We build handling robots for brick and block works and sell them through dealers who put the cells together. They keep asking for the same thing: a big six-axis arm that travels along a raised track and stacks on both sides, with a conveyor passing crosswise underneath. I'd like it in our range at about 200 a year. It's an upper-middle product: price matters, but a stopped line costs the user more.

It has to carry 165 kg including the gripper, with the load's centre up to 250 mm from the tool flange. Wrist centre at least 2.75 m from the swing axis, and at least 330° of swing. With the gripper pointing down, the flange must get to 500 mm above the floor, 1.6 m from the track's centreline. Keep a passage 4 m wide and 1.5 m high free under the track. The hall gives us 6.2 m of track length, and we need 3 m of usable travel out of it. Speeds: 0.75 m/s along the track and 100°/s of swing, coming back to a taught point within 1 mm. The whole machine stays under 5.5 t. If the power fails, nothing may drop or roll. There's brick dust everywhere, so IP54 for drives and electrics, and a fitter should be able to swap the wrist as one unit within a shift.

Our cabinet gives 380 V three-phase and runs up to 24.6 kW of motors in total. The tool face is ISO 9409-1-125-6-M10. Gripper builders also want two air lines at 6 bar, 24 V and a field bus close to the wrist. We have machining, gear cutting, grinding, sheet metal, welding and painting in house, and outside we know foundries, forges, moulders, hardeners, spring makers and the usual drive and bearing suppliers.

The designer's answer:

## What the stacks and the conveyor ask for

Two poses size the arm. One is the level stretch at 2.75 m with 165 kg. The other is the low pick, flange 500 mm above the floor and 1.6 m out. The track has to span the conveyor and still resist the arm tipping sideways. Links, carriage and payload come to about 2,235 kg moving, by estimate.

## Standing on the beams, shoulder pushed forward

The arm could hang under the track or stand on it. Standing on a plate 2,200 mm above the floor, the shoulder (J2) is at 2,770 mm. Hung from above, the same shoulder height puts the plate at 3,340 mm, with columns over a metre taller, and the arm swings through the passage. It stands.

J2 sits 720 mm ahead of the swing axis J1. Links are 1,075 mm to the elbow and 1,280 mm along the forearm, which is offset by 225 mm. For the low pick the wrist centre is 715 mm up. With the shoulder only 300 mm ahead it would be √(1.30² + 2.055²) = 2.43 m away, and the links stretch to 2.37 m. At 720 mm the distance is 2.24 m. With the lower arm 65° down, its underside still passes about 190 mm outside the carriage plate.

## A track that holds the arm down

At full sideways stretch the tipping moment is about 13 kN m, an estimate. Over a gauge of 937 mm that shifts 14 kN from one rail to the other, and only 11 kN rests there, so wheels on top alone would lift. Each of four corner blocks therefore has three 80 mm cam rollers, above, below and beside a flat 140 x 30 rail. The lower and side rollers are eccentric and are set up to the rail. Recirculating-ball guides are more compact, but rollers suit brick dust better and are changed singly.

Each beam is a 200 x 250 x 10 box with a 150 x 100 x 14 box welded on top. Columns stand 5 m apart. With 25 kN at mid-span and I of about 2.0 × 10⁸ mm⁴, FL³/48EI gives 1.6 mm of sag. At full reach the tilt makes that roughly 6 mm at the wrist. It repeats, so it belongs in the taught points.

Milling a welded frame 5.5 m long would need a very large machine. Instead, eight milled seat bars are levelled and bedded in epoxy, and rail and rack lie against their rib. Rails are C45 with hardened, ground running faces, in 1.81 m lengths.

## Driving the carriage

A 40 mm ball screw 5.4 m long whirls at about 200 rpm; at 20 mm lead, 0.75 m/s needs 2,250. A rack has no such limit. A 3 kW motor drives a 12:1 planetary gearbox and a 25-tooth, module 4 pinion. Speed is 2,000/12/60 × π × 0.1 m = 0.87 m/s; force is 14.3 × 12 × 0.95 / 0.05 = 3.3 kN. That brings 2,235 kg to speed in 0.6 s. A jack screw draws the gearbox plate toward the rack until 0.1 mm of backlash is left. A felt pinion greases the teeth.

Fitters work near the rack, and either pinion could draw in a hand. A sheet guard with welded-in ends closes each from below and from the inside, up to 5 mm from rack and seat bar. On the outside an angle under the carriage plate reaches down to 5 mm above the rail.

A limit switch under the carriage trips at a cam 250 mm before each pair of buffers. The carriage brings 0.85 kJ, and each pair of buffers takes 2.2 kJ.

## Holding the arm up

Weight and payload ask about 8.2 kN m of J2 with the arm level and the tool down, an estimate. A 30 N m motor through a 260:1 cycloidal reducer gives 30 × 260 × 0.8 = 6.2 kN m. A counterweight 0.9 m behind J2 would need 530 kg to take 4.7 kN m of the load. A gas cylinder is lighter but loses pressure over the years. I choose two nested steel springs in a swinging can: 28 kN on a 0.17 m lever gives about 4.7 kN m. With the lower arm 40° up they give only 16 kN × 0.16 m = 2.6 kN m. With the tool straight out that leaves the motor about 7.8 - 2.6 = 5.2 kN m, and with the arm leaning right back about 6.6 - 0.9 = 5.7 kN m. A 215:1 reducer would stop at 5.2 kN m; 260:1 costs speed, 92°/s instead of 110.

J1 and J3 use the same motor. J1 has a 24:106 spur pair and a hollow 45:1 reducer, for 30 × 198.8 × 0.8 × 0.98 = 4.7 kN m. J3 has 190:1, for 4.6 kN m. With the tool straight out, payload and links ask about 4.2 of it.

## Keeping motors and wires out of the wrist

Three 10 kg motors at the wrist would add about 0.36 kN m at J2 and put wires where they twist most. They sit at the elbow and drive three concentric shafts through the forearm. J4 gets 12 × 1.44 × 85 × 0.8 × 0.98 = 1,150 N m, and I rate it at 980. J5 is rated 975 N m and J6 670. The payload asks 165 × 9.81 × 0.465 = 753 N m of J4 or J5. Turning J4 also turns the J5 and J6 trains, so the controller must compensate.

## Iron castings, and two in aluminium

Base, turret, lower arm, spring can, wrist fork and tilt housing are sand-cast ductile iron: hollow shapes with machined seats, at a volume that pays for patterns but not for dies. They need draft, core openings and stock on the seats. Elbow housing and forearm are sand-cast A356, because their weight acts on J2 and J3; their main joint screws stand on hardened washers. Columns, beams and plates are sawn or profile-cut S355. Gears are 16MnCr5, hobbed and case-hardened. Guards and covers are laser-cut sheet, except the wrist's two covers, which are milled aluminium.

Motors, reducers, mitre gears, bearings, cam rollers, buffers and the energy chain are bought.

## Cables and hoses

An energy chain feeds two plugs and two air unions at the back of the base. The base is open below, so dust would reach the battery board behind their panel. The panel therefore sits in a liquid gasket, and a split rubber seal closes round the loom where it passes into the base, with putty between the cables. The loom rises through the hollow J1. Its 770 mm takes 185° each way, 240° a metre, so the cables are torsion-rated to 360°. It then follows the lower arm under clamps to the elbow, where air, 24 V and bus end on a plate.

## Building it and swapping the wrist

The frame is anchored first, then seats, rails and racks, then carriage and drive. The arm is built separately, its springs closed in a press, and hoisted on. Forearm, shafts and wrist form one unit held by twelve M12 screws; the largest wheel, 148 mm, passes the elbow's 150 mm bore. The three wrist motors come off first.

## Check against the brief

- Payload 165 kg: to be tested. In the worst pose J2's motor is asked for about 5.7 of its 6.2 kN m, by estimate, and J3's for 4.2 of 4.6. That leaves under a tenth, so both moments have to be worked out again from weighed castings.
- Reach 2.75 m: met, 3.09 m. Swing 330°: met, 370°.
- Flange at 500 mm, 1.6 m out: met, about 350 mm.
- Passage 4 x 1.5 m: met, 4.5 m between foot plates and 1.68 m high.
- Travel 3 m in 6.2 m: met, 3.3 m between the limit switch's two trip points, on a 5.61 m track.
- Speeds of 0.75 m/s and 100°/s: met, 0.87 m/s and 115°/s. J1's motor would allow 4,000/198.8 × 6 = 121°/s.
- Return within 1 mm: to be tested.
- Mass 5.5 t: not shown. The estimate is 4.6 to 5 t, too close at its upper end; the weights have to be added up piece by piece.
- Power failure: all seven motors have brakes; holding to be tested.
- IP54: to be tested at motors, plugs and gear chambers, and behind the connector panel with its gasket and loom seal. All are sealed for it.
- 380 V and 24.6 kW: met, 3 + 3 × 4.7 + 3 × 2.5 = 24.6.
- Tool face ISO 9409-1-125-6-M10: met, six M10 threads and a 10 mm pin hole on a 125 mm circle, with an 80 mm recess.
- Air, 24 V and bus close to the wrist: missed as to place. They end at the elbow, about 1 m short of the wrist centre, and the gripper builder leads them on. Their plate must move to the front end of the forearm; a wrist swap then includes taking plate and lines off the forearm. The lines' route, their clips and their clearance from the lower arm at both ends of J3's swing have to be worked out.
- Wrist swap in a shift: to be tested.
- Few stopped lines: not shown. The lives of rollers, rails, reducers and springs have to be calculated for a typical stacking cycle.
- Price: not costed.

Some weak spots stay open. The lower arm's window and the aluminium elbow's notches carry the highest cyclic stress and need strain gauges. A crack there would drop the arm, so the walls must grow unless the readings stay below the metal's fatigue strength by a casting's safety factor. The springs are ordered shot-peened, because plain ones would tire. With the outer one broken J2's brake must hold about 7.2 kN m, which is 28 N m at the motor, so it is ordered for 40 N m. The turret's J1 ring is hard to feed, so first castings get an ultrasonic check. The J1 loom is a wearing part. J1 has threads for a hard stop but none fitted, and the wrist axes end by software. J1 needs a trailing stop, which is carried along far enough to keep the 370°. Its travel, buffers and fixing have to be worked out for the loaded arm arriving at 115°/s. The links are unguarded, so the cell needs a fence. Machined rims of castings are deburred by hand.

## Overrun, a falling arm and short gripper lines still to be cured

The model that follows has no trailing stop on J1, no thicker walls at the lower arm's window and the elbow's notches, and no plate for the gripper's lines at the front of the forearm. All three hold up release.

design.py (build123d, millimetres) builds the pieces and their assembly, and ends with product, the parts list, where each made piece names the folder of its shop programs. Its other words: bodies: what moves as one, the first standing still; joins: how the copies of a body hold; joints: a tree, each at 0 in the pose drawn; stops: copies that meet at the end of a range; loops: pins that close a linkage; couples: gears, screws, belts and cables; springs: their two ends; order: each copy with the way it comes from, and how far; show: about six seconds of the product at work; stands: false if it is held, hung or bolted down; mounted: what a wall, door or bench holds; yearly: how many are made in a year; spec: the ratings, loads, sizes and flows of such a product; drives: what moves each axis; tools: tool points with their payload; harnesses: wires and cables with their ends, holds and runs, cut to length. Part 1 of 5:

FILE: design.py
"""Shelf-mounted six-axis arm, 165 kg payload, on an elevated rack-and-pinion track."""

import functools
import math
from typing import NamedTuple

from build123d import *


# ---------------------------------------------------------------- axes and pose
HEIGHT = 2200  # top of the carriage plate above the floor
SHOULDER = (720, 570)  # J2 ahead of J1 and above the carriage plate
ARM = 1075
OFFSET = 225
FOREARM = 1280
HAND = 215
HEADING, LIFT, BEND, ROLL, TILT = 127, 8, -102.5, -16, 4  # J1 to J5 as they stand
J1_HOME, J1_SWING, J2_RANGE, J3_RANGE, J5_SWING = 180, 185, (-65, 120), (-155, 80), 125

# ---------------------------------------------------------------- shop standards
PITCH = {3: 0.5, 4: 0.7, 5: 0.8, 6: 1, 8: 1.25, 10: 1.5, 12: 1.75, 16: 2, 18: 1, 20: 2.5, 24: 3, 30: 1.5}
CLEAR = {3: 3.4, 4: 4.5, 5: 5.5, 6: 6.6, 8: 9, 10: 11, 12: 13.5, 16: 17.5, 20: 24}
HEAD = {3: (5.5, 2.5), 4: (7, 3), 5: (8.5, 4), 6: (10, 5), 8: (13, 6), 10: (16, 8), 12: (18, 10), 16: (24, 14), 20: (30, 17)}
SINK = {5: 10, 6: 11, 8: 15, 10: 18, 12: 21, 16: 26, 20: 42}
NUT = {6: (10, 5.2), 18: (24, 4), 20: (30, 18), 24: (36, 21.5), 30: (46, 24)}
WASHER = {6: (6.4, 12, 1.6), 10: (10.5, 20, 2), 12: (13, 24, 2.5), 16: (17, 30, 3), 20: (21, 37, 3)}
BEARINGS = {"6004": (20, 42, 12), "6202": (15, 35, 11), "6012": (60, 95, 18), "6304": (20, 52, 15), "6308": (40, 90, 23), "6826": (130, 165, 18), "22208": (40, 80, 28)}  # the sealed 22208 is wider than the open one
NEEDLES = {"HK2016": (20, 26, 16), "HK4020": (40, 47, 20), "NK4020": (40, 50, 20)}
LEAD = 0.8  # lead-in chamfer of bores
RING_LEAD, THIN_LEAD = 2.75, 2.05  # the chamfers in which O-rings of 2 and 1.5 mm seal a spigot
TIGHT, SLIP = 0.02, 0.04  # on the diameter: a pressed shaft is larger, a spigot smaller
SEAT_FIT = 0.01  # k5, under the inner ring of a bearing
DOWEL, DOWEL_PLAY = 5, 0.02  # a dowel is pressed into one piece and slips into the other
DRAFT = 2


class Holes(NamedTuple):
    """Like holes in a face that looks along `way` at `level`. kind: clear (for a screw of size d), plain, blind, tap, ream; the last two are blind unless `through` follows."""
    way: str
    level: float
    at: list
    d: float
    depth: float
    kind: str = "clear"
    sink: float = 0
    seat: float = 0  # a counterbore that is wider than usual, for a washer

    @property
    def counterbore(self):
        return self.seat or SINK[self.d]

    @property
    def drill(self):
        return CLEAR[self.d] if self.kind == "clear" else self.d - PITCH[self.d] if "tap" in self.kind else round(self.d) - 0.25 if "ream" in self.kind else self.d

    @property
    def drill_depth(self):
        return self.depth + (2.5 * PITCH[self.d] if self.kind == "tap" else 1 if self.kind in ("ream", "blind") else 0)

    def tapped(self, depth, kind="tap", level=None):
        """The threads of these screws in the piece underneath."""
        return Holes(self.way, self.level - sign(self.way) * self.depth if level is None else level, self.at, self.d, depth, kind)


class Bore(NamedTuple):
    """A machined seat with a lead-in."""
    way: str
    level: float
    d: float
    depth: float
    at: tuple = (0, 0)
    lead: float = LEAD


class Slot(NamedTuple):
    """A blind slot for a dowel that only clocks a piece. It points at the pilot or dowel that locates the piece, so their distance is free by 1 each way."""
    way: str
    level: float
    at: tuple
    toward: tuple
    wide: float = DOWEL + DOWEL_PLAY
    long: float = DOWEL + 2
    depth: float = 7

    @property
    def angle(self):
        return math.degrees(math.atan2(self.toward[1] - self.at[1], self.toward[0] - self.at[0]))


class Turned(NamedTuple):
    """(diameter, z) outside and inside, z rising; grooves: (diameter, z0, z1)."""
    outside: list
    inside: list = []
    grooves: list = []


class Key(NamedTuple):
    """A parallel key to DIN 6885, with the depths of its seats in shaft and hub."""
    wide: float
    high: float
    sunk: float
    room: float


KEY_6, KEY_10, KEY_14, LOW_KEY = Key(6, 6, 3.5, 2.8), Key(10, 8, 5, 3.3), Key(14, 9, 5.5, 3.8), Key(10, 6, 3.7, 2.4)  # the low form is for tubes


class Gear(NamedTuple):
    blank: Turned
    module: float
    teeth: int
    span: tuple
    bore: float
    key: Key = None

    @property
    def radius(self):
        return self.module * self.teeth / 2


def sign(way):
    return -1 if way[0] == "-" else 1


def spot(way, level, at=(0, 0)):
    """The point at `level` on an axis; `at` holds the other two coordinates in the order x, y, z."""
    u, v = at
    return Vector({"X": (level, u, v), "Y": (u, level, v), "Z": (u, v, level)}[way[-1]])


def along(way, level=0, at=(0, 0), spin=0):
    """Lays a piece's z along `way`."""
    plane = Plane(spot(way, level, at), x_dir=(0, 1, 0) if way[-1] == "X" else (1, 0, 0), z_dir=spot(way, sign(way)))
    return plane.location * Rot(0, 0, spin)


def across(axis, level):
    return {"X": Plane.YZ.offset(level), "Y": Plane.XZ.offset(-level), "Z": Plane.XY.offset(level)}[axis[-1]]


def polar(radius, angle, at=(0, 0)):
    return at[0] + radius * math.cos(math.radians(angle)), at[1] + radius * math.sin(math.radians(angle))


def circle(pcd, count, start=0, at=(0, 0)):
    return [polar(pcd / 2, start + 360 * k / count, at) for k in range(count)]


def arcs(pcd, count, step, first):
    """Three groups of screws, one over each post of a reducer's carrier."""
    return [polar(pcd / 2, first + 120 * group + step * (k - (count - 1) / 2)) for group in range(3) for k in range(count)]


def corners(u, v, at=(0, 0)):
    return [(at[0] + a * u, at[1] + b * v) for a, b in ((1, 1), (-1, 1), (-1, -1), (1, -1))]


def moved(points, by):
    return [(u + by[0], v + by[1]) for u, v in points]


def stepped(start, *steps, lead=0.5, bore=False):
    """A turned contour from (diameter, end) steps, with every outer corner chamfered."""
    way, points = (-1 if bore else 1), []
    for k, (d, end) in enumerate(steps):
        free = [not 0 <= n < len(steps) or way * (d - steps[n][0]) > 4 * lead for n in (k - 1, k + 1)]
        points += [(d - way * 2 * lead, start), (d, start + lead)] if free[0] else [(d, start)]
        points += [(d, end - lead), (d - way * 2 * lead, end)] if free[1] else [(d, end)]
        start = end
    return points


def bored(start, *steps):
    return stepped(start, *steps, bore=True)


# ---------------------------------------------------------------- features, used inside a BuildPart
def outline(points):
    """A face through corners (u, v) or (u, v, radius)."""
    turns = []
    if sum(a[0] * b[1] - a[1] * b[0] for a, b in zip(points, points[1:] + points[:1])) < 0:
        points = points[::-1]
    for a, b, c in zip(points[-1:] + points[:-1], points, points[1:] + points[:1]):
        corner = Vector(b[:2])
        if len(b) < 3 or not b[2]:
            turns.append([corner])
            continue
        back, on = (Vector(a[:2]) - corner).normalized(), (Vector(c[:2]) - corner).normalized()
        half = math.radians(back.get_angle(on)) / 2
        leg = b[2] / math.tan(half)
        turns.append([corner + back * leg, corner + (back + on).normalized() * (b[2] / math.sin(half) - b[2]), corner + on * leg])
    edges = []
    for turn, following in zip(turns, turns[1:] + turns[:1]):
        edges += [Edge.make_three_point_arc(*turn)] if len(turn) == 3 else []
        edges += [Edge.make_line(turn[-1], following[0])] if (turn[-1] - following[0]).length > 1e-6 else []
    return Face(Wire(edges))


def oblong(u0, u1, v0, v1, radius=0):
    return outline([(u0, v0, radius), (u1, v0, radius), (u1, v1, radius), (u0, v1, radius)])


def octagon(half, flat, radius=0):
    return outline([(*p, radius) for p in ((half, flat), (flat, half), (-flat, half), (-half, flat), (-half, -flat), (-flat, -half), (flat, -half), (half, -flat))])


def folded(line, t):
    """The section of a bent sheet whose right-hand face follows `line`; the inside radius is t."""
    ways = [(Vector(b) - Vector(a)).normalized() for a, b in zip(line, line[1:])]
    right, left = [], []
    for point, a, b in zip(line, ways[:1] + ways, ways + ways[-1:]):
        turn, shift = a.cross(b).Z, Vector(-a.Y - b.Y, a.X + b.X) * (t / (1 + a.dot(b)))
        radii = (0, 0) if abs(turn) < 1e-9 else (2 * t, t) if turn > 0 else (t, 2 * t)
        right.append((*point, radii[0]))
        left.append((point[0] + shift.X, point[1] + shift.Y, radii[1]))
    return outline(right + left[::-1])


def slab(face, axis, start, end, taper=0, mode=Mode.ADD):
    """Extrudes a face along an axis; with a taper it narrows toward `end`."""
    plane = across(axis, start)
    length = spot(axis, end - start).dot(plane.z_dir)
    with BuildPart() as prism:
        extrude(face, abs(length), dir=(0, 0, 1), taper=taper)
    add(plane.location * (prism.part if length > 0 else prism.part.mirror(Plane.XY)), mode=mode)


def revolved(profile):
    return Solid.revolve(Plane.XZ * outline(profile), 360, Axis.Z)


def spun(profile, way="Z", level=0, at=(0, 0), mode=Mode.ADD):
    """Revolves corners (radius, height[, corner radius]) about an axis."""
    add(along(way, level, at, 37) * revolved(profile), mode=mode)


def barrel(d, axis, start, end, at=(0, 0), taper=0, mode=Mode.ADD):
    spun([(0, start), (d / 2, start), (d / 2 - abs(end - start) * math.tan(math.radians(taper)), end), (0, end)], axis[-1], 0, at, mode)


def bores(*seats):
    for s in seats:
        r = s.d / 2
        mouth = [(0, 0), (r + s.lead, 0), (r, -s.lead)] if s.lead else [(0, 0), (r, 0)]
        spun(mouth + [(r, -s.depth), (0, -s.depth)], s.way, s.level, s.at, Mode.SUBTRACT)


def holes(*tables):
    for h in tables:
        r, core = (h.d if "tap" in h.kind or "ream" in h.kind else h.drill) / 2, h.drill / 2
        mouth = [(h.counterbore / 2, 0), (h.counterbore / 2, -h.sink), (r, -h.sink)] if h.sink else [(r, 0)]
        foot = [(core, -h.depth), (core, -h.drill_depth), (0, -h.drill_depth - 0.6 * core * (h.drill <= 25))] if h.drill_depth > h.depth else [(0, -h.depth)]
        tool = revolved([(0, 0), *mouth, (r, -h.depth), *foot])
        add([along(h.way, h.level, at) * tool for at in h.at], mode=Mode.SUBTRACT)


def slotted(s):
    plan = Location(s.at, s.angle) * oblong(-s.long / 2, s.long / 2, -s.wide / 2, s.wide / 2, s.wide / 2)
    slab(plan, s.way[-1], s.level, s.level - sign(s.way) * s.depth, mode=Mode.SUBTRACT)


def lathed(shape):
    core = shape.inside or [(0, shape.outside[0][1]), (0, shape.outside[-1][1])]
    revolve(Plane.XZ * outline([(d / 2, z) for d, z in shape.outside + core[::-1]]), Axis.Z)
    for d, z0, z1 in shape.grooves:
        revolve(Plane.XZ * oblong(d / 2, d, z0, z1), Axis.Z, mode=Mode.SUBTRACT)


def keyseat(d, key, z0, z1, mode=Mode.SUBTRACT):
    """A key's seat in a shaft, on +x; added, it is the key of a bought shaft."""
    slab(oblong(-key.wide / 2, key.wide / 2, z0, z1, key.wide / 2), "X", d / 2 - key.sunk, d / 2 - key.sunk + key.high, mode=mode)


def keyway(bore, key, z0, z1):
    slab(oblong(0, bore / 2 + key.room, -key.wide / 2, key.wide / 2), "Z", z0, z1, mode=Mode.SUBTRACT)


BACKLASH = 0.05  # of the module, off each wheel


def teeth(gear):
    """Cuts the involute teeth, one of them on +x, and the keyway."""
    m, count, pitch_r = gear.module, gear.teeth, gear.radius
    pressure = math.radians(20)
    base, root, tip = pitch_r * math.cos(pressure), pitch_r - 1.25 * m, pitch_r + m + 0.2

    def gap(r):
        roll = math.acos(base / max(r, base))
        return math.degrees(math.pi / 2 / count + BACKLASH * m / 2 / pitch_r - math.tan(pressure) + pressure + math.tan(roll) - roll)

    low = max(base, root)
    flanks = [[polar(r, 180 / count + side * gap(r)) for r in (low, (0.6 * low + 0.4 * tip), tip)] for side in (-1, 1)]
    floor = [flanks[0][0], *([polar(root, 180 / count + side * 0.9 * gap(low)) for side in (-1, 1)] if low > root + 0.05 else []), flanks[1][0]]
    edges = [Edge.make_three_point_arc(*f) for f in flanks] + [Edge.make_line(a, b) for a, b in [*zip(floor, floor[1:]), *((f[2], polar(tip + 0.3, 180 / count)) for f in flanks)]]
    width = gear.span[1] - gear.span[0] + 0.2
    with PolarLocations(0, count):
        add(Solid.extrude(Pos(0, 0, gear.span[0] - 0.1) * Face(Wire(edges)), (0, 0, width)), mode=Mode.SUBTRACT)
    if gear.key:
        keyway(gear.bore, gear.key, gear.blank.outside[0][1], gear.blank.outside[-1][1])


def meshed(spin, driver, toward, driven):
    """The spin of a wheel with `driven` teeth that lies in the direction `toward` from one that stands at `spin`."""
    return toward + 180 + 180 / driven + (toward - spin) * driver / driven


def sculpted(rows, parting, wall=0, span=None, count=17):
    """A smooth casting along x through rows (x, z0, z1, y0, y1, corner radius), drafted both ways from y = parting; with a wall, the room in it."""
    rates = [[(v - u) / (b[0] - a[0]) for u, v in zip(a, b)] for a, b in zip(rows, rows[1:])]
    slopes = [rates[0], *([2 * p * q / (p + q) if p * q > 0 else 0 for p, q in zip(a, b)] for a, b in zip(rates, rates[1:])), rates[-1]]
    first, last = span or (rows[0][0], rows[-1][0])
    sections = []
    for n in range(count):
        x = first + (last - first) * n / (count - 1)
        k = max(i for i in range(len(rows) - 1) if rows[i][0] <= x + 1e-9)
        h = rows[k + 1][0] - rows[k][0]
        t = (x - rows[k][0]) / h
        _, z0, z1, y0, y1, r = [(1 + 2 * t) * (1 - t) ** 2 * a + t * (1 - t) ** 2 * h * p + t * t * (3 - 2 * t) * b + t * t * (t - 1) * h * q
                                for a, b, p, q in zip(rows[k], rows[k + 1], slopes[k], slopes[k + 1])]
        z0, z1, y0, y1, r = z0 + wall, z1 - wall, y0 + wall, y1 - wall, max(r - wall, 6)
        near, far = [abs(y - parting) * math.tan(math.radians(DRAFT)) for y in (y1, y0)]
        face = outline([(parting, z0), (y1, z0 + near, r), (y1, z1 - near, r), (parting, z1), (y0, z1 - far, r), (y0, z0 + far, r)])
        sections.append(across("X", x) * face.outer_wire())
    return Solid.make_loft(sections)


# ================================================================ track; heights count from the top of the carriage plate
RACK_MODULE, RACK_TEETH, RACK_LINE = 4, 72, -295
RACK = (math.pi * RACK_MODULE * RACK_TEETH, 40, 39)
TRACK, TRACK_MID = 6 * RACK[0], 100
BEAM = TRACK + 120
RAIL = (140, 30)
RAIL_EDGE, RAIL_TOP = 485, -120
SECTION = TRACK / 3
BED = (150, 100, 14, 21)  # box sections: width, height, wall, corner
# The welded frame fits no mill, so the seats of rail and rack are milled on bars that are levelled and bedded in epoxy
SEAT_BAR, SEAT_RIB = (TRACK / 4, 140, 21), 4
GIRDER = (200, 250, 10, 20)
COLUMN = (200, 200, 10, 20)
TIE = (100, 100, 6, 12)
STOOL = (100, 80, 6, 12)
STOOL_LONG = 170
INNER = 290  # the beams' inner faces
SEAT_TOP = RAIL_TOP - RAIL[1]
BED_TOP = SEAT_TOP - SEAT_BAR[2]
GIRDER_TOP = BED_TOP - BED[1]
GIRDER_FOOT = GIRDER_TOP - GIRDER[1]
GIRDER_Y, BED_Y = INNER + GIRDER[0] / 2, INNER + BED[0] / 2
TIE_TOP = GIRDER_FOOT + GIRDER[3] + TIE[1]
TIE_PITCH, COLUMN_X = 1250, 2500
FOOT_PLATE, HEAD_PLATE = (500, 500, 25), (290, 340, 20)
COLUMN_LONG = HEIGHT + GIRDER_FOOT - FOOT_PLATE[2] - 2 * HEAD_PLATE[2]
ANCHOR_HOLES = Holes("+Z", FOOT_PLATE[2], corners(195, 195), 28, FOOT_PLATE[2], "plain")  # for M24 floor anchors
HEAD_HOLES = Holes("+Z", HEAD_PLATE[2], corners(105, 135), 20, HEAD_PLATE[2])
SEAT_Y = (INNER + BED[0] - SEAT_BAR[1], INNER + BED[0])
RIB_Y = (RACK[1] - RACK_MODULE - RACK_LINE, RAIL_EDGE - RAIL[0])  # rack and rail are pushed against its two flanks
RAIL_SCREW_Y, RACK_SCREW_Y, RAIL_STEP = (362, 405), 318, SECTION / 12  # a roller pries the screws with 0.8 of its load, and 1.9 of its uplift
RAIL_HOLES = Holes("+Z", 0, [(RAIL_STEP * (k + 0.5), y - RAIL_EDGE) for y in RAIL_SCREW_Y for k in range(-6, 6)], 12, RAIL[1], sink=13)
RACK_STEP = RACK[0] / 4
RACK_HOLES = Holes("+Z", RACK[2], [(RACK_STEP * (k + 0.5), -RACK_SCREW_Y - RACK_LINE) for k in range(-2, 2)], 10, RACK[2], sink=11)
BED_TAPS = Holes("+Z", 0, [(RAIL_STEP * (k + 0.5), y - BED_Y) for y in RAIL_SCREW_Y for k in range(-18, 18)], 12, BED[2], "tap through")
SEAT_HOLES = Holes("+Z", 0, [(RAIL_STEP * k, y) for y in RAIL_SCREW_Y for k in range(-4, 5)], 12, SEAT_BAR[2])
SEAT_JACKS = [(side * 2.5 * RAIL_STEP, y) for side in (-1, 1) for y in (RACK_SCREW_Y, RAIL_SCREW_Y[1])]  # for levelling screws
SEAT_TAPS = Holes("+Z", 0, [(RACK_STEP * (k + 0.5), RACK_SCREW_Y) for k in range(-3, 3)] + SEAT_JACKS, 10, SEAT_BAR[2], "tap through")
PLATE, PLATE_X, PLATE_Y, PLATE_CORNER = 29, (-465, 1045), 575, 12
END_PLATE = [(-110, GIRDER_FOOT - 10, 10), (110, GIRDER_FOOT - 10, 10), (110, RAIL_TOP, 20), (50, -5, 20), (-50, -5, 20), (-110, RAIL_TOP, 20)]
END_THICK, BUFFER, BUFFER_Z = 30, (80, 120, 12), -60  # a pair takes 2.2 kJ; the loaded carriage brings 0.85 kJ
BUFFER_TAP = Holes("+Z", END_THICK, [(0, BUFFER_Z)], 12, END_THICK, "tap through")
END_VENT = Holes("+Z", END_THICK, [(0, GIRDER_FOOT + 2 * GIRDER[2])], 8.5, END_THICK, "plain")  # vents the girder while it is welded shut
TRAVEL = (TRACK_MID - BEAM / 2 + BUFFER[1] - PLATE_X[0], TRACK_MID + BEAM / 2 - BUFFER[1] - PLATE_X[1])
CHAIN_Y, TRAY_FLOOR, TRAY_T = 205, TIE_TOP + STOOL[1], 2
TRAY = [(-82, 50), (-82, 0), (82, 0), (82, 50)]
TRAY_LONG = TIE_PITCH - 2
TRAY_HOLES = Holes("+Z", TRAY_T, corners(TIE_PITCH / 2 - 22, 66), 6, TRAY_T)
CHAIN = (112, 72, 100, 100)  # width, height, bend radius, link pitch
CHAIN_FIXED, CHAIN_BEND, CHAIN_MOVING, CHAIN_TONGUE = -400, 1820, 920, 4
CHAIN_LOW = TRAY_FLOOR + TRAY_T + CHAIN[1] / 2
CHAIN_HIGH = CHAIN_LOW + 2 * CHAIN[2]
CHAIN_EARS, BUNDLE_D, TOW_RISE, ANCHOR_Y = [(-20, -42), (-20, 42)], 53, 29, 68
TRAY_CHAIN_HOLES = Holes("+Z", TRAY_T, [(CHAIN_FIXED + 25 - TRACK_MID + TIE_PITCH / 2, y) for y in (ANCHOR_Y, -ANCHOR_Y)], 6, TRAY_T)
TRAY_TIES = Holes("+Z", TRAY_T, [(x, y) for x in (-450, 50) for y in (-12, 12)], 12, TRAY_T, "plain")
SENSOR_AT = (720, -320)
CAM, CAM_LEAD = (340, 30, 10), 250  # it trips this far before the buffer; the carriage runs on for 90 and brakes in 115
CAM_X = [SENSOR_AT[0] + end + side * (CAM[0] / 2 - CAM_LEAD) for end, side in zip(TRAVEL, (-1, 1))]
CAM_HOLES = Holes("+Z", CAM[2], [(-130, 0), (130, 0)], 6, CAM[2], sink=6.5)
CAM_TAPS = Holes("+Y", GIRDER[0] / 2, [(x + u - TRACK_MID, SENSOR_AT[1] - GIRDER_TOP + GIRDER[1] / 2) for x in CAM_X for u, _ in CAM_HOLES.at], 6, GIRDER[2], "tap through")
GIRDER_TAPS = Holes("+Y", GIRDER[0] / 2, corners(15, 15, (1140, 82)), 8, GIRDER[2], "tap through")  # for a bracket


def box_tube(size, length, z=0):
    """A hollow section along x."""
    wide, high, wall, corner = size
    with BuildSketch(Plane.YZ) as section:
        with Locations((0, z)):
            RectangleRounded(wide, high, corner)
            RectangleRounded(wide - 2 * wall, high - 2 * wall, corner - wall, mode=Mode.SUBTRACT)
    extrude(section.sketch, length / 2, both=True)


def make_foot_plate():
    with BuildPart() as plate:
        with BuildSketch():
            RectangleRounded(*FOOT_PLATE[:2], 30)
        extrude(amount=FOOT_PLATE[2])
        holes(ANCHOR_HOLES)
    return plate.part


def make_head_plate():
    with BuildPart() as plate:
        with BuildSketch():
            RectangleRounded(*HEAD_PLATE[:2], 20)
            Circle(20, mode=Mode.SUBTRACT)  # vent
        extrude(amount=HEAD_PLATE[2])
        holes(HEAD_HOLES)
    return plate.part


def make_column():
    with BuildPart() as column:
        box_tube(COLUMN, COLUMN_LONG)
    return column.part


def make_girder():
    with BuildPart() as girder:
        box_tube(GIRDER, BEAM)
        holes(CAM_TAPS, GIRDER_TAPS)
    return girder.part


def make_cross_tie():
    with BuildPart() as tie:
        box_tube(TIE, 2 * INNER)
    return tie.part


def make_tray_stool():
    with BuildPart() as stool:
        box_tube(STOOL, STOOL_LONG)
        holes(STOOL_TAPS)
    return stool.part


STOOL_TAPS = Holes("+Z", STOOL[1] / 2, corners(TRAY_HOLES.at[0][1], TIE_PITCH / 2 - TRAY_HOLES.at[0][0]), 6, STOOL[2], "tap through")


def make_rail_bed():
    with BuildPart() as bed:
        box_tube(BED, BEAM, -BED[1] / 2)
        holes(BED_TAPS)
    return bed.part


def make_seat_bar():
    long, _, thick = SEAT_BAR
    with BuildPart() as bar:
        slab(oblong(-long / 2, long / 2, *SEAT_Y), "Z", -thick, 0)
        slab(oblong(-long / 2, long / 2, *RIB_Y), "Z", 0, SEAT_RIB)
        holes(SEAT_HOLES, SEAT_TAPS)
    return bar.part


def make_end_plate():
    with BuildPart() as plate:
        extrude(outline(END_PLATE), END_THICK)
        holes(BUFFER_TAP, END_VENT)
    return plate.part


def make_rail():
    with BuildPart() as rail:
        Box(SECTION, *RAIL, align=(Align.CENTER, Align.MAX, Align.MAX))
        holes(RAIL_HOLES)
    return rail.part


def make_rack():
    """Teeth toward +y, pitch line on y = 0."""
    m, pitch = RACK_MODULE, RACK[0] / RACK_TEETH
    flank, half = math.tan(math.radians(20)), pitch / 4 + BACKLASH * m / 2
    gap = outline([(side * (half + y * flank), y) for side, y in ((-1, 1.1 * m), (-1, -1.25 * m), (1, -1.25 * m), (1, 1.1 * m))])
    with BuildPart() as rack:
        with Locations((0, m, 0)):
            Box(*RACK, align=(Align.CENTER, Align.MAX, Align.MIN))
        with GridLocations(pitch, 0, RACK_TEETH + 1, 1):
            add(Solid.extrude(gap, (0, 0, RACK[2])), mode=Mode.SUBTRACT)
        holes(RACK_HOLES)
    return rack.part


def make_cable_tray():
    with BuildPart() as tray:
        slab(folded(TRAY, TRAY_T), "X", -TRAY_LONG / 2, TRAY_LONG / 2)
        holes(TRAY_HOLES, TRAY_CHAIN_HOLES, TRAY_TIES)
    return tray.part


def make_limit_cam():
    with BuildPart() as cam:
        Box(*CAM, align=(Align.CENTER, Align.CENTER, Align.MIN))
        holes(CAM_HOLES)
    return cam.part


# ================================================================ carriage
ROLLER_D, ROLLER_WIDE, ROLLER_GAP = 80, 35, 2
ROLLER_RING, STUD, ECCENTRIC = 1, (30, 63, 32), (35, 29, 1.5)  # NUKR 80 and NUKRE 80: side ring; stud, length, thread; collar, length, throw
STUD_GRIP, NUT_ROOM = 38, 66
BLOCK_THICK, BLOCK_Y, BLOCK_ENDS = 80, RAIL_EDGE + ROLLER_GAP, (-459, 400)
BLOCK_TAIL = -87
BLOCK = [(0, 0), (250, 0), (250, -65, 10), (240, -82), (240, BLOCK_TAIL), (158, BLOCK_TAIL, 9), (158, -216, 30), (0, -216, 30)]
RAIL_MID = RAIL_TOP - RAIL[1] / 2 + PLATE
UPPER_STUD = Holes("-Y", 0, [(100, RAIL_MID + (RAIL[1] + ROLLER_D) / 2)], STUD[0], STUD_GRIP, "ream through")
# Lower and side rollers are turned up to the rail on their collars, which stand at half throw, and clamped by their nuts.
LOWER_STUD = UPPER_STUD._replace(at=moved(UPPER_STUD.at, (0, -RAIL[1] - ROLLER_D)), d=ECCENTRIC[0])
SIDE_STUD = Holes("-Z", BLOCK_TAIL, [(207, ROLLER_D / 2 - ROLLER_GAP)], ECCENTRIC[0], STUD_GRIP, "ream through")
NUT_POCKETS = [*(Bore("+Y", BLOCK_THICK, NUT_ROOM, BLOCK_THICK - STUD_GRIP, h.at[0], 0) for h in (UPPER_STUD, LOWER_STUD)),
               Bore("+Z", 0, NUT_ROOM, -SIDE_STUD.level - STUD_GRIP, SIDE_STUD.at[0], 0)]
BLOCK_TAPS = Holes("+Z", 0, [(35, 20), (35, 60), (155, 20), (155, 60)], 16, 27, "tap")
BLOCK_FIXING = Holes("+Y", BLOCK_THICK, [(45, -55), (45, -180), (154, -55)], 8.5, BLOCK_THICK, "plain")  # for the milling fixture's screws
WIPER_T, WIPER_SLOT = 6, RAIL[1] / 2 + 0.3
WIPER = [(-42, RAIL_MID + WIPER_SLOT), (-1.7, RAIL_MID + WIPER_SLOT), (-1.7, RAIL_MID - WIPER_SLOT), (-42, RAIL_MID - WIPER_SLOT), (-42, -156, 6),
         (62, -156, 6), (62, -42, 6), (16, -42, 6), (16, -74, 4), (-42, -74, 6)]
WIPER_HOLES = Holes("-X", -WIPER_T, [(38, -85), (38, -135)], 6, WIPER_T)
BLOCK_PLACES = {"left": [Pos(BLOCK_ENDS[0], BLOCK_Y, -PLATE), Location((BLOCK_ENDS[1], -BLOCK_Y, -PLATE), (0, 0, 180))],
                "right": [Pos(BLOCK_ENDS[1], BLOCK_Y, -PLATE), Location((BLOCK_ENDS[0], -BLOCK_Y, -PLATE), (0, 0, 180))]}


def over_blocks(table):
    return [(end + way * x, side * (BLOCK_Y + y)) for end, way in zip(BLOCK_ENDS, (1, -1)) for side in (1, -1) for x, y in table.at]


PLATE_BLOCK_HOLES = Holes("+Z", 0, over_blocks(BLOCK_TAPS), 16, PLATE, sink=16.5)
PLATE_PORTS = Holes("+Z", 0, over_blocks(SIDE_STUD), NUT_ROOM, PLATE, "plain")  # a socket wrench reaches the side rollers' nuts
STRIKER = (100, 80, 80)  # meets a buffer
STRIKER_AT = [(end + way * STRIKER[0] / 2, side * GIRDER_Y) for end, way in zip(PLATE_X, (1, -1)) for side in (1, -1)]
STRIKER_HOLES = Holes("-Z", -STRIKER[2], corners(30, 22), 12, STRIKER[2], sink=17)
PAD, PAD_AT = (190, 12), (265, 220)
PAD_HOLES = Holes("+Z", PAD[1], [(35, -2), (-12, 40)], 20, PAD[1])
BASE_BOLTS = [p for x, y in moved(PAD_HOLES.at, PAD_AT) for p in corners(x, y)]
DRIVE = Gear(Turned(stepped(0, (108, 40), (80, 78)), bored(0, (62, 14), (50, 78))), RACK_MODULE, 25, (0, 40), 50, KEY_14)  # shrunk on and keyed
MESH_SET = 0.4  # the drive plate is drawn this far into the rack, which leaves 0.1 of backlash
DRIVE_AT, DRIVE_Z = (915, RACK_LINE + DRIVE.radius - MESH_SET), SEAT_TOP + 1  # so that the turret clears the motor all round
SLIDE = (250, 300, 19)  # the drive plate, which slides 2 each way under its screws
SLIDE_HOLES = Holes("+Z", 0, corners(78, 120), 20, SLIDE[2], "plain")
JACK_BLOCK, JACK_GAP = (80, 20, 20), 4
JACK_AT = (DRIVE_AT[0], DRIVE_AT[1] - SLIDE[1] / 2 - JACK_GAP - JACK_BLOCK[1] / 2)
JACK_HOLES = Holes("+Z", JACK_BLOCK[2], [(-25, 0), (25, 0)], 8, JACK_BLOCK[2], sink=9)
JACK_SCREW = Holes("-Y", -JACK_BLOCK[1] / 2, [(0, SLIDE[2] / 2)], 10, JACK_BLOCK[1])
SLIDE_TAP = Holes("-Y", -SLIDE[1] / 2, [(0, -SLIDE[2] / 2)], 10, 20, "tap")
GEARBOX_TOP, GEARBOX_FLANGE, GEARBOX_NOSE, PLANETS = 131, 18, -85, (10, 50)  # from the top of the drive plate
GEARBOX_PORT = Holes("+Z", 0, [DRIVE_AT], 140, PLATE, "plain")
GEARBOX_SEAT = Bore("+Z", 0, 130, SLIDE[2])
GEARBOX_HOLES = Holes("+Z", GEARBOX_FLANGE, circle(215, 4), 12, GEARBOX_FLANGE)
FELT = Gear(Turned(stepped(0, (76, 32)), bored(0, (12.2, 32))), RACK_MODULE, 17, (0, 32), 12)
FELT_AT, FELT_Z = (560, RACK_LINE + FELT.radius + 0.3), SEAT_TOP + 5
SPINDLE_TOP = -PLATE - FELT_Z
SPINDLE = Turned(stepped(-0.3, (12, 32.3), (26, SPINDLE_TOP), (20 - 2 * SLIP, SPINDLE_TOP + PLATE)))
SPINDLE_HOLES = [Holes("+Z", -FELT_Z, [(0, 0)], 12, 16, "tap"), Holes("-Z", -0.3, [(0, 0)], 6, 15, "tap"), Holes("+X", 6, [(0, 24)], 4, 12, "plain")]
SPINDLE_SEAT = Holes("+Z", 0, [FELT_AT], 20, PLATE, "ream through")
SPINDLE_DUCTS = [Holes("+Z", -FELT_Z, [(0, 0)], 10, 104, "blind"), Holes("+Z", 44, [(0, 0)], 5, 21, "blind")]  # grease way
CABLE_WINDOWS = [(620, 750, 100, 240, 30)]
CHAIN_BLOCK = (80, 112, -PLATE - CHAIN_HIGH - TOW_RISE)
CHAIN_BLOCK_HOLES = Holes("-Z", -CHAIN_BLOCK[2], moved(CHAIN_EARS, (CHAIN_BLOCK[0] / 2 + 2, 0)), 6, CHAIN_BLOCK[2])
TOW_CLIP = Holes("-Z", -CHAIN_BLOCK[2], [(-18, 36)], 6, 12, "tap")
CHAIN_BLOCK_AT = (CHAIN_MOVING - CHAIN_BLOCK[0] / 2 - 2, CHAIN_Y)
SENSOR_T, SENSOR_WIDE, SENSOR_Y, SENSOR_CLIP = 4, 50, -250, (605, -60)
SENSOR_BRACKET = [(60, 0), (0, 0), (0, SENSOR_AT[1] + PLATE - 28)]
SENSOR_BRACKET_HOLES = Holes("-Z", -SENSOR_T, [(-13, 40), (13, 40)], 6, SENSOR_T)
SENSOR_HOLE = Holes("+Y", SENSOR_T, [(0, SENSOR_AT[1] + PLATE)], 18.5, SENSOR_T, "plain")  # two nuts set the sensor 3 from the cam
SHIELD_T, SHIELD_X = 2, (482, 943)  # the shield runs past both pinions to the striker block, which closes the rest
RACK_SHIELD = [(-344, RAIL_TOP + 5), (-344, -PLATE), (-376, -PLATE)]
SHIELD_HOLES = Holes("-Z", -PLATE - SHIELD_T, [(x, -363) for x in (520, 700, 890)], 6, SHIELD_T)
PINION_GUARD, PINION_GUARD_LONG, GUARDED_X = [(-146, -PLATE), (-172, -PLATE), (-172, -157), (-295, -157)], 160, (FELT_AT[0], DRIVE_AT[0])
PINION_GUARD_END = [(-342, -PLATE), (-170, -PLATE), (-170, -159), (-295, -159), (-295, -155), (-286, -155), (-286, -106), (-342, -106)]  # 5 clear of the rack all round
PINION_GUARD_HOLES = Holes("-Z", -PLATE - SHIELD_T, [(-50, -156), (50, -156)], 6, SHIELD_T)
FOOT = (350, 305, 16, 45)  # the base's foot: half length, half width, underside, top
STOP_BAR = (20, 80, 20)
STOP_BAR_AT = (-FOOT[0] - STOP_BAR[0] / 2, 0)
STOP_BAR_HOLES = Holes("+Z", STOP_BAR[2], [(0, -25), (0, 25)], 8, STOP_BAR[2], sink=9)
PLATE_EARTH, DRIVE_CLIP = Holes("+Z", 0, [(620, 320)], 6, 15, "tap"), Holes("+Z", 0, [(947, 70)], 6, 15, "tap")
PLATE_TAPS = [Holes("+Z", 0, BASE_BOLTS, 20, PLATE, "tap through"), PLATE_EARTH, DRIVE_CLIP,
              Holes("+Z", 0, moved(SLIDE_HOLES.at, DRIVE_AT), 16, PLATE, "tap through"),
              Holes("+Z", 0, moved(STOP_BAR_HOLES.at, STOP_BAR_AT) + moved(JACK_HOLES.at, JACK_AT), 8, 17, "tap"),
              Holes("-Z", -PLATE, [p for at in STRIKER_AT for p in moved(STRIKER_HOLES.at, at)], 12, 18.5, "tap"),
              Holes("-Z", -PLATE, moved(CHAIN_BLOCK_HOLES.at, CHAIN_BLOCK_AT) + moved(SENSOR_BRACKET_HOLES.at, (SENSOR_AT[0], SENSOR_Y)) + [SENSOR_CLIP]
                    + SHIELD_HOLES.at + [p for x in GUARDED_X for p in moved(PINION_GUARD_HOLES.at, (x, 0))], 6, 17, "tap")]


def make_carriage_plate():
    with BuildPart() as plate:
        slab(oblong(*PLATE_X, -PLATE_Y, PLATE_Y, PLATE_CORNER), "Z", -PLATE, 0)
        for window in CABLE_WINDOWS:
            slab(oblong(*window), "Z", -PLATE, 0, mode=Mode.SUBTRACT)
        holes(GEARBOX_PORT, PLATE_PORTS, PLATE_BLOCK_HOLES, SPINDLE_SEAT, *PLATE_TAPS)
    return plate.part


SLIDE_TAPS = [GEARBOX_HOLES.tapped(SLIDE[2], "tap through"), SLIDE_TAP]


def make_drive_plate():
    with BuildPart() as plate:
        with BuildSketch():
            RectangleRounded(*SLIDE[:2], 12)
        extrude(amount=-SLIDE[2])
        bores(GEARBOX_SEAT)
        holes(SLIDE_HOLES, *SLIDE_TAPS)
    return plate.part


def make_jack_block():
    with BuildPart() as block:
        Box(*JACK_BLOCK, align=(Align.CENTER, Align.CENTER, Align.MIN))
        holes(JACK_HOLES, JACK_SCREW)
    return block.part


def make_striker_block():
    with BuildPart() as block:
        Box(*STRIKER, align=(Align.CENTER, Align.CENTER, Align.MAX))
        holes(STRIKER_HOLES)
    return block.part


def make_roller_block_left():
    with BuildPart() as block:
        slab(outline(BLOCK), "Y", 0, BLOCK_THICK)
        bores(*NUT_POCKETS)
        holes(UPPER_STUD, LOWER_STUD, SIDE_STUD, BLOCK_TAPS, BLOCK_FIXING, WIPER_HOLES.tapped(12))
    return block.part


def make_roller_block_right():
    with BuildPart() as block:
        mirror(make_roller_block_left(), about=Plane.YZ)
    return block.part


def make_wiper():
    with BuildPart() as wiper:
        slab(outline(WIPER), "X", -WIPER_T, 0)
        holes(WIPER_HOLES)
    return wiper.part


def make_base_pad():
    with BuildPart() as pad:
        with BuildSketch():
            RectangleRounded(PAD[0], PAD[0], 6)
        extrude(amount=PAD[1])
        holes(PAD_HOLES)
    return pad.part


def make_stop_bar():
    with BuildPart() as bar:
        Box(*STOP_BAR, align=(Align.CENTER, Align.CENTER, Align.MIN))
        holes(STOP_BAR_HOLES)
    return bar.part


def make_tow_block():
    with BuildPart() as block:
        Box(*CHAIN_BLOCK, align=(Align.CENTER, Align.CENTER, Align.MAX))
        holes(CHAIN_BLOCK_HOLES, TOW_CLIP)
    return block.part


def make_sensor_bracket():
    with BuildPart() as bracket:
        slab(folded(SENSOR_BRACKET, SENSOR_T), "X", -SENSOR_WIDE / 2, SENSOR_WIDE / 2)
        holes(SENSOR_BRACKET_HOLES, SENSOR_HOLE)
    return bracket.part


def make_rack_shield():
    with BuildPart() as shield:
        slab(folded(RACK_SHIELD, SHIELD_T), "X", *SHIELD_X)
        holes(SHIELD_HOLES)
    return shield.part


def make_pinion_guard():
    """A bent sheet with two ends welded in."""
    half = PINION_GUARD_LONG / 2
    with BuildPart() as guard:
        slab(folded(PINION_GUARD, SHIELD_T), "X", -half, half)
        for x in (-half, half - SHIELD_T):
            slab(outline(PINION_GUARD_END), "X", x, x + SHIELD_T)
        holes(PINION_GUARD_HOLES)
    return guard.part


def make_felt_spindle():
    with BuildPart() as spindle:
        lathed(SPINDLE)
        holes(*SPINDLE_HOLES, *SPINDLE_DUCTS)
    return spindle.part


def wheel(gear, *tables):
    with BuildPart() as part:
        lathed(gear.blank)
        teeth(gear)
        holes(*tables)
    return part.part


def make_track_pinion():
    return wheel(DRIVE)


# ================================================================ bought motors and reducers
class Motor(NamedTuple):
    """Flange face on z = 0, shaft along +z; body, brake and cap are the ends of these parts behind it."""
    square: float
    pilot: float
    pcd: float
    screw: int
    flange: float
    body: float
    brake: float
    cap: float
    cap_d: float
    shaft: float
    reach: float
    key: Key
    end_screw: int

    def bolts(self, way="+Z", level=0, at=(0, 0), depth=0, kind="tap"):
        return Holes(way, level, circle(self.pcd, 4, 45, at), self.screw, depth, kind)


LARGE = Motor(174, 114.3, 200, 12, 17, 200, 255, 300, 104, 35, 70, KEY_10, 10)
SMALL = Motor(130, 110, 145, 8, 12, 125, 162, 195, 84, 19, 35, KEY_6, 6)
COLLAR = 6  # the shaft's shoulder ahead of the flange


class Reducer(NamedTuple):
    """The output face looks along `way` at `face`; `flange` is measured back from it."""
    way: str
    face: float
    length: float
    out_d: float
    body_d: float
    flange_d: float
    flange: tuple
    bore: float
    pilot: float
    case_holes: Holes
    out_holes: Holes
    rise: float = 5  # of the pilot
    dowels: tuple = ()

    def level(self, back):
        return self.face - sign(self.way) * back


# ================================================================ zero holes and hard stops
def zero_hole(way, level, at):
    """A gauge with two pins enters such a hole on each side of a joint, and so masters its encoder."""
    return Holes(way, level, [at], 6, 7, "blind")


STOP_PAD, OVERRUN = (40, 38, 20), 1.5  # a pad bears the rated torque with up to 19 MPa, and is renewed after a crash at speed


class Dog(NamedTuple):
    """A cast block on the lower arm that meets a joint's hard stops."""
    centre: tuple
    radius: float
    angle: float
    half: tuple
    root: float
    tip: float

    @property
    def at(self):
        return polar(self.radius, self.angle, self.centre)

    @property
    def pad_y(self):
        return self.tip + STOP_PAD[1] / 2 + 1

    @property
    def reach(self):
        return self.half[1] - (self.root - self.pad_y) * math.tan(math.radians(DRAFT))

    def flank(self, side):
        """Where a pad is bonded on."""
        return along("-Y", self.pad_y, self.at, self.angle) * Pos(0, side * self.reach) * Rot(-side * (90 - DRAFT), 0, 0)

    def met(self, end, side, parting):
        """The face of the lug that a pad meets just past the end of the range, at the parting of the lug's mould."""
        face = side * (self.reach + STOP_PAD[2] - (self.pad_y - parting) * math.tan(math.radians(DRAFT)))
        root, tip = (Vector(self.radius + u, face).rotate(Axis.Z, self.angle + end + side * OVERRUN) for u in (-50, 24))
        return [(root.X, root.Y), (tip.X, tip.Y, 6)]


DOGS = [Dog((0, 0), 220, -15, (24, 28.5), 80, 0), Dog((ARM, 0), 183, 224, (23, 24), 140, 84)]

# ================================================================ base and J1
BASE_DECK, BASE_SEAT, BASE_TOP = 125, 160, 224
BASE_CONE = [(0, 40), (303, 40), (303, 46), (290, 52, 14), (266, 190, 200), (265, BASE_TOP, 8), (228, BASE_TOP, 4), (224, BASE_SEAT - 6, 8), (0, BASE_SEAT - 6)]
BASE_ROOM = [(0, -40), (272, -40), (276, FOOT[2]), (260, BASE_DECK + 5, 20), (0, BASE_DECK + 5)]
HOOD = (490, 190, 205, 12)  # connector housing: rear face, half width, top, wall
BASE_HOLES = Holes("+Z", FOOT[3], BASE_BOLTS, 20, FOOT[3] - PAD[1])
BASE_JACKS = Holes("+Z", FOOT[3], corners(140, 288), 10, FOOT[3] - FOOT[2], "tap through")  # for levelling screws
J1_OUT_HOLES = Holes("-Z", BASE_DECK, circle(320, 12, 15), 16, BASE_SEAT - BASE_DECK)
J1_CASE_HOLES = Holes("-Z", 235, circle(482, 18), 12, 40, sink=13)
J1 = Reducer("-Z", BASE_SEAT, 125, 380, 430, 520, (75, 115), 140, 200, J1_CASE_HOLES, J1_OUT_HOLES.tapped(28), 8)
TUBE_D, TUBE_BORE = 110, 98
WIDE_SLIP = 0.15  # play of a large spigot in a milled seat
TUBE = Turned(stepped(-8, (150, 0), (TUBE_D - WIDE_SLIP, 241), lead=1), stepped(-8, (TUBE_BORE, 241), lead=2.5, bore=True))
TUBE_HOLES = Holes("-Z", -8, circle(132, 4, 45), 6, 8)
BASE_SEATS = [Bore("+Z", BASE_SEAT, J1.pilot + WIDE_SLIP, J1.rise + 1, lead=RING_LEAD), Bore("-Z", BASE_DECK, TUBE_D, 40, lead=RING_LEAD)]
PANEL_T = 4
PANEL_HOLES = Holes("+X", HOOD[0] + PANEL_T, [(y, z) for y in (-168, 168) for z in (36, 110, 184)], 6, PANEL_T)
SOCKETS = [(125, 111), (50, 111)]  # power, signals
SOCKET_CUTS, SOCKET_OUT, SOCKET_IN = [(35, 108), (35, 60)], 26, 14  # heavy-duty bulkhead housings, sizes 24 B and 10 B
SOCKET_HOLES = [Holes("+Z", 4, corners(16, span / 2), 4, 4) for span in (130, 83)]
BATTERY_AT, BATTERY = (-102, 110), (76, 136, 42)
BATTERY_HOLES = Holes("+Z", 4, [(-45, 0), (45, 0)], 4, 4)
BOARD_AT, BOARD, STANDOFF = (-22, 110), (56, 76, 1.6), 12
BOARD_HOLES = Holes("+Z", BOARD[2], corners(23, 33), 3.2, BOARD[2], "plain")
PANEL_EARTH = Holes("-X", HOOD[0], [(88, 56)], 6, PANEL_T)
AIR_INLETS = Holes("+X", PANEL_HOLES.level, [(-26, 57), (-26, 163)], 18, PANEL_T, "tap through")
PANEL_TAPS = [AIR_INLETS,
              Holes("+X", PANEL_HOLES.level, [p for at, h in zip(SOCKETS, SOCKET_HOLES) for p in moved(h.at, at)] + moved(BATTERY_HOLES.at, BATTERY_AT), 4, PANEL_T, "tap through"),
              Holes("+X", PANEL_HOLES.level, moved(BOARD_HOLES.at, BOARD_AT), 4.2, PANEL_T, "plain")]
FOOT_PAD, DECK_RINGS = 72, [(0, 78), (142, 178)]
TRUNK_D = 51  # the bundle through J1
BASE_CLIP = Holes("+Z", FOOT[2] + HOOD[3], [(320, 35)], 6, HOOD[3], "tap through")
ZERO_Y = 42  # between two of the case screws
STOP_BOSS, STOP_ANGLE = 195, 135  # a block here and a dog under the turret narrow J1's swing where a cell asks for it
J1_STOP_TAPS = Holes("+Z", STOP_BOSS, [polar(296, STOP_ANGLE + side * 4) for side in (-1, 1)], 16, 30, "tap")
BASE_TAPS = [TUBE_HOLES.tapped(14, level=BASE_DECK), PANEL_HOLES.tapped(12), BASE_CLIP, J1_STOP_TAPS, zero_hole("-X", -263, (-ZERO_Y, 210))]


@functools.cache
def base_skin(stock=0):
    x, y, under, top = FOOT
    with BuildPart() as skin:
        slab(outline([(a * u, b * v, 25) for a, b in corners(1, 1) for u, v in [(x, y - 45), (x - 45, y)][::a * b]]), "Z", under, top, DRAFT)
        spun(BASE_CONE)
        slab(oblong(235, HOOD[0] + 20, -HOOD[1], HOOD[1]), "Z", under, HOOD[2], 1)
        fillet([e for e in skin.edges().filter_by(Axis.X) if abs(e.center().Z - HOOD[2]) < 0.01], 10)
        split(bisect_by=across("X", HOOD[0]), keep=Keep.BOTTOM)
        slab(Rot(0, 0, STOP_ANGLE) * oblong(240, 324, -45, 45, 16), "Z", top - 5, STOP_BOSS, DRAFT)
        barrel(J1.out_d, "Z", BASE_SEAT - 8, BASE_SEAT + stock, taper=DRAFT)
        for at in corners(*PAD_AT):
            slab(Pos(at) * oblong(-FOOT_PAD, FOOT_PAD, -FOOT_PAD, FOOT_PAD, 40), "Z", under, PAD[1] - stock, DRAFT)
    return skin.part


@functools.cache
def base_room(stock=0):
    rear, half, top, wall = HOOD
    floor = FOOT[2] + wall
    with BuildPart() as room:
        spun(BASE_ROOM)
        for inner, outer in DECK_RINGS:
            spun([(inner, BASE_DECK - stock), (outer, BASE_DECK - stock), (outer, BASE_SEAT), (inner, BASE_SEAT)], mode=Mode.SUBTRACT)
        slab(oblong(-110, 110, floor, 118, 15), "X", 200, 330)
        slab(oblong(wall + 3 - half, half - wall - 3, floor, top - wall, 10), "X", 305, rear - 22)
        slab(oblong(-155, 155, 38, 184, 12), "X", rear - 30, rear + 10)
    return room.part


def make_base():
    with BuildPart() as base:
        add(base_skin())
        add(base_room(), mode=Mode.SUBTRACT)
        bores(*BASE_SEATS)
        holes(BASE_HOLES, BASE_JACKS, J1_OUT_HOLES, *BASE_TAPS)
    return base.part


def make_connector_panel():
    with BuildPart() as panel:
        with BuildSketch(across("X", HOOD[0])):
            add(oblong(5 - HOOD[1], HOOD[1] - 5, FOOT[2] + 3, HOOD[2] - 3, 8))
            for at, cut in zip(SOCKETS, SOCKET_CUTS):
                with Locations(at):
                    RectangleRounded(*cut, 2, mode=Mode.SUBTRACT)
            with Locations(BATTERY_AT):
                Circle(8, mode=Mode.SUBTRACT)
        extrude(amount=PANEL_T)
        holes(PANEL_HOLES, PANEL_EARTH, *PANEL_TAPS)
    return panel.part


def make_battery_board():
    with BuildPart() as board:
        Box(*BOARD, align=(Align.CENTER, Align.CENTER, Align.MIN))
        holes(BOARD_HOLES)
    return board.part


def make_cable_tube():
    with BuildPart() as tube:
        lathed(TUBE)
        holes(TUBE_HOLES)
    return tube.part


J1_GEAR_Z = 296
J1_WHEEL = Gear(Turned(stepped(0, (324, 25)), bored(0, (130 + SLIP, 25))), 3, 106, (0, 25), 130 + SLIP)
J1_WHEEL_HOLES = Holes("+Z", 25, circle(168, 6, 30), 8, 25, sink=9)
J1_PINION = Gear(Turned(stepped(0, (78, 26), (56, 79)), bored(0, (46, 14), (LARGE.shaft, 79))), 3, 24, (0, 26), LARGE.shaft, LARGE.key)


def make_j1_wheel():
    return wheel(J1_WHEEL, J1_WHEEL_HOLES)


def make_j1_pinion():
    return wheel(J1_PINION)


# ================================================================ turret; x forward, y to the arm's left
DECK, DECK_X, DECK_Y = (297, 336), (-287, 301), -330
TURRET_PARTING, TURRET_RIM, MOTOR_PAD = -98, 264, 87
BALANCER_Y, PIVOT, CHEEK_GAP, CHEEK, EAR = 150, (-215, 657), 198, 40, 59
NEAR, FAR = BALANCER_Y + CHEEK_GAP, BALANCER_Y - CHEEK_GAP
CHEEK_BACK = [(-258, 640), (-256, 485, 6), (-234, 478, 6), (-222, 429, 30), (-224, DECK[1], 8)]
NEAR_CHEEK = [(DECK_X[0], DECK[0], 8), (DECK_X[1], DECK[0], 8), (DECK_X[1], 452, 8), (90, 452, 70), (20, 560, 60), (-184, 703), *CHEEK_BACK, (DECK_X[0], DECK[1], 8)]
FAR_CHEEK = [(-224, DECK[0] + 10), (150, DECK[0] + 10), (150, 630), (-208, 712), *CHEEK_BACK[:-1]]
CHEEK_WINDOWS = [(-90, 80, 420, 560, 30)]
CHEEK_RECESS, RECESS_DEEP = (126, 330, 378, 480, 14), 10

CHEEK_PADS = [(-24, 12, 478, 562, 8), (-252, -217, 490, 564, 8), (212, 296, 302, 332, 6), (-280, -196, 302, 332, 6), (-208, -174, 403, 465, 8)]
CHEEK_TAPS = Holes("+Y", NEAR + CHEEK + 3, [(-6, 497), (-6, 545), (-235, 505), (-235, 549)] + [(x + 28 * k, 317) for x in (254, -238) for k in (-1, 0, 1)], 12, 20, "tap")
NECK = [(122, 303, 636, -262, FAR - 2, 28), (300, 303, 655, -228, FAR - 2, 28), (420, 314, 662, -176, FAR - 2, 26), (540, 352, 672, -127, -26, 22), (690, 400, 700, -122, -2, 20)]
NECK_WALL, NECK_ROOM, NECK_WINDOWS = 16, (140, 600), [(230, 520), (390, 510)]
GUSSET = [(280, FAR - 30), (520, FAR - 30), (520, FAR + 10, 20), (301, 300, 20), (280, 300)]
GUSSET_RISE = 6
DRUM, DRUM_Y = 195, (-130, 10)
J2_MOTOR_Y = DRUM_Y[0] - 4
J2_CASE_HOLES = Holes("-Y", DRUM_Y[0], circle(352, 16, 11.25), 12, DRUM_Y[1] - DRUM_Y[0], sink=40)
HUB_Y = (55, 101)
J2_OUT_HOLES = Holes("+Y", HUB_Y[1], arcs(230, 11, 9.6, 20), 12, HUB_Y[1] - HUB_Y[0])
J2 = Reducer("+Y", HUB_Y[0], 130, 270, 300, 382, (10, 45), 62, 150, J2_CASE_HOLES.tapped(24), J2_OUT_HOLES.tapped(24), 8)
J1_MOTOR_AT, J1_MOTOR_Z = (0, -J1_WHEEL.radius - J1_PINION.radius), 381
TURRET_SEAT, CHAMBER_TOP, SEAL_TOP = J1.level(J1.flange[1]), 326, 362
TURRET_UNDER = [Bore("-Z", TURRET_SEAT, J1.body_d + WIDE_SLIP, 12, lead=RING_LEAD), Bore("-Z", CHAMBER_TOP, BEARINGS["6826"][1], 18), Bore("-Z", CHAMBER_TOP + 18, 140, 13)]
TURRET_OVER = Bore("+Z", J1_MOTOR_Z, LARGE.pilot, 8, J1_MOTOR_AT, RING_LEAD)
TURRET_LEFT, TURRET_RIGHT = Bore("+Y", DRUM_Y[1], J2.body_d + WIDE_SLIP, 30, SHOULDER, RING_LEAD), Bore("-Y", J2_MOTOR_Y, LARGE.pilot, 8, SHOULDER, RING_LEAD)
CAP_Y = CHEEK_GAP + CHEEK + 4  # the pin caps' seats, each way from the balancer
PIN_D, JOURNAL = 50, 40
CAP = Turned(stepped(0, (114, 12), lead=1))
CAP_HOLES = Holes("+Z", 12, circle(88, 6), 8, 12, sink=8)
CAP_CENTRE = Holes("+Z", 12, [(0, 0)], 8, 12, sink=8)
TURRET_PIVOTS = [Holes(way, BALANCER_Y + sign(way) * CAP_Y, [PIVOT], PIN_D, CAP_Y - CHEEK_GAP, "ream through") for way in ("+Y", "-Y")]
TURRET_DRUM_HOLES = J2_CASE_HOLES._replace(at=moved(J2_CASE_HOLES.at, SHOULDER))
J1_GREASE = Holes("+Z", 348, [(-110, 90), (110, 90)], 10, 22, "tap through")
J2_GREASE = Holes("-Y", DRUM_Y[0], circle(250, 6, 30, SHOULDER), 10, 36, "tap through")
DECK_TAPS = Holes("+Z", DECK[1], [(x, y) for x in (-266, 266) for y in (100, 190, 280)] + [(266, -280)], 10, DECK[1] - DECK[0], "tap through")  # for equipment
TURRET_CLIPS = [Holes("+Y", FAR, [(-140, 412)], 6, 12, "tap"), Holes("+Z", DECK[1], [(20, 270), (-213, -135), (220, -315)], 6, 12, "tap")]
GUARD_T, GUARD_Y, GUARD_STEP = 3, NEAR + CHEEK - RECESS_DEEP, 462
LOOM_D, CLAMP = 44, (110, 46, 42)
LOOM_Y = 402
GUARD_LINE = [(LOOM_Y + CLAMP[2], 640), (LOOM_Y + CLAMP[2], GUARD_STEP), (GUARD_Y, GUARD_STEP), (GUARD_Y, 386)]
GUARD = [(203, 386, 4), (303, 386, 4), (303, 492, 10), (352, 505, 10), (376, 558, 6), (318, 632, 6), (262, 612, 30), (203, 535, 60)]
GUARD_HOLES = Holes("+Y", GUARD_Y + GUARD_T, [(221, 407), (283, 407)], 8, GUARD_T)
GUARD_CLAMP, GUARD_SLOPE, CLAMP_SPAN = (308, 558), -20, 46
GUARD_CLAMP_HOLES = Holes("+Y", GUARD_LINE[0][0] + GUARD_T, circle(2 * CLAMP_SPAN, 2, GUARD_SLOPE + 90, GUARD_CLAMP), 6, GUARD_T)
TURRET_TAPS = [J1_STOP_TAPS.tapped(DECK[1] - DECK[0], "tap through", DECK[1]), zero_hole("+X", TURRET_RIM - 2, (ZERO_Y, 285)), zero_hole("+X", SHOULDER[0] + DRUM - 2, (-5, SHOULDER[1])),
               J1_CASE_HOLES.tapped(22), LARGE.bolts("+Z", J1_MOTOR_Z, J1_MOTOR_AT, 22), LARGE.bolts("-Y", J2_MOTOR_Y, SHOULDER, 22), CHEEK_TAPS, GUARD_HOLES.tapped(15), *TURRET_CLIPS,
               *[Holes(seat.way, seat.level, moved(CAP_HOLES.at, PIVOT), 8, 15, "tap") for seat in TURRET_PIVOTS]]
J2_LUGS = [[*DOGS[0].met(J2_RANGE[1], 1, TURRET_PARTING), (-158, 222, 6), (-152, 100)], [*DOGS[0].met(J2_RANGE[0], -1, TURRET_PARTING), (-58, -238, 6), (-85, -160)]]
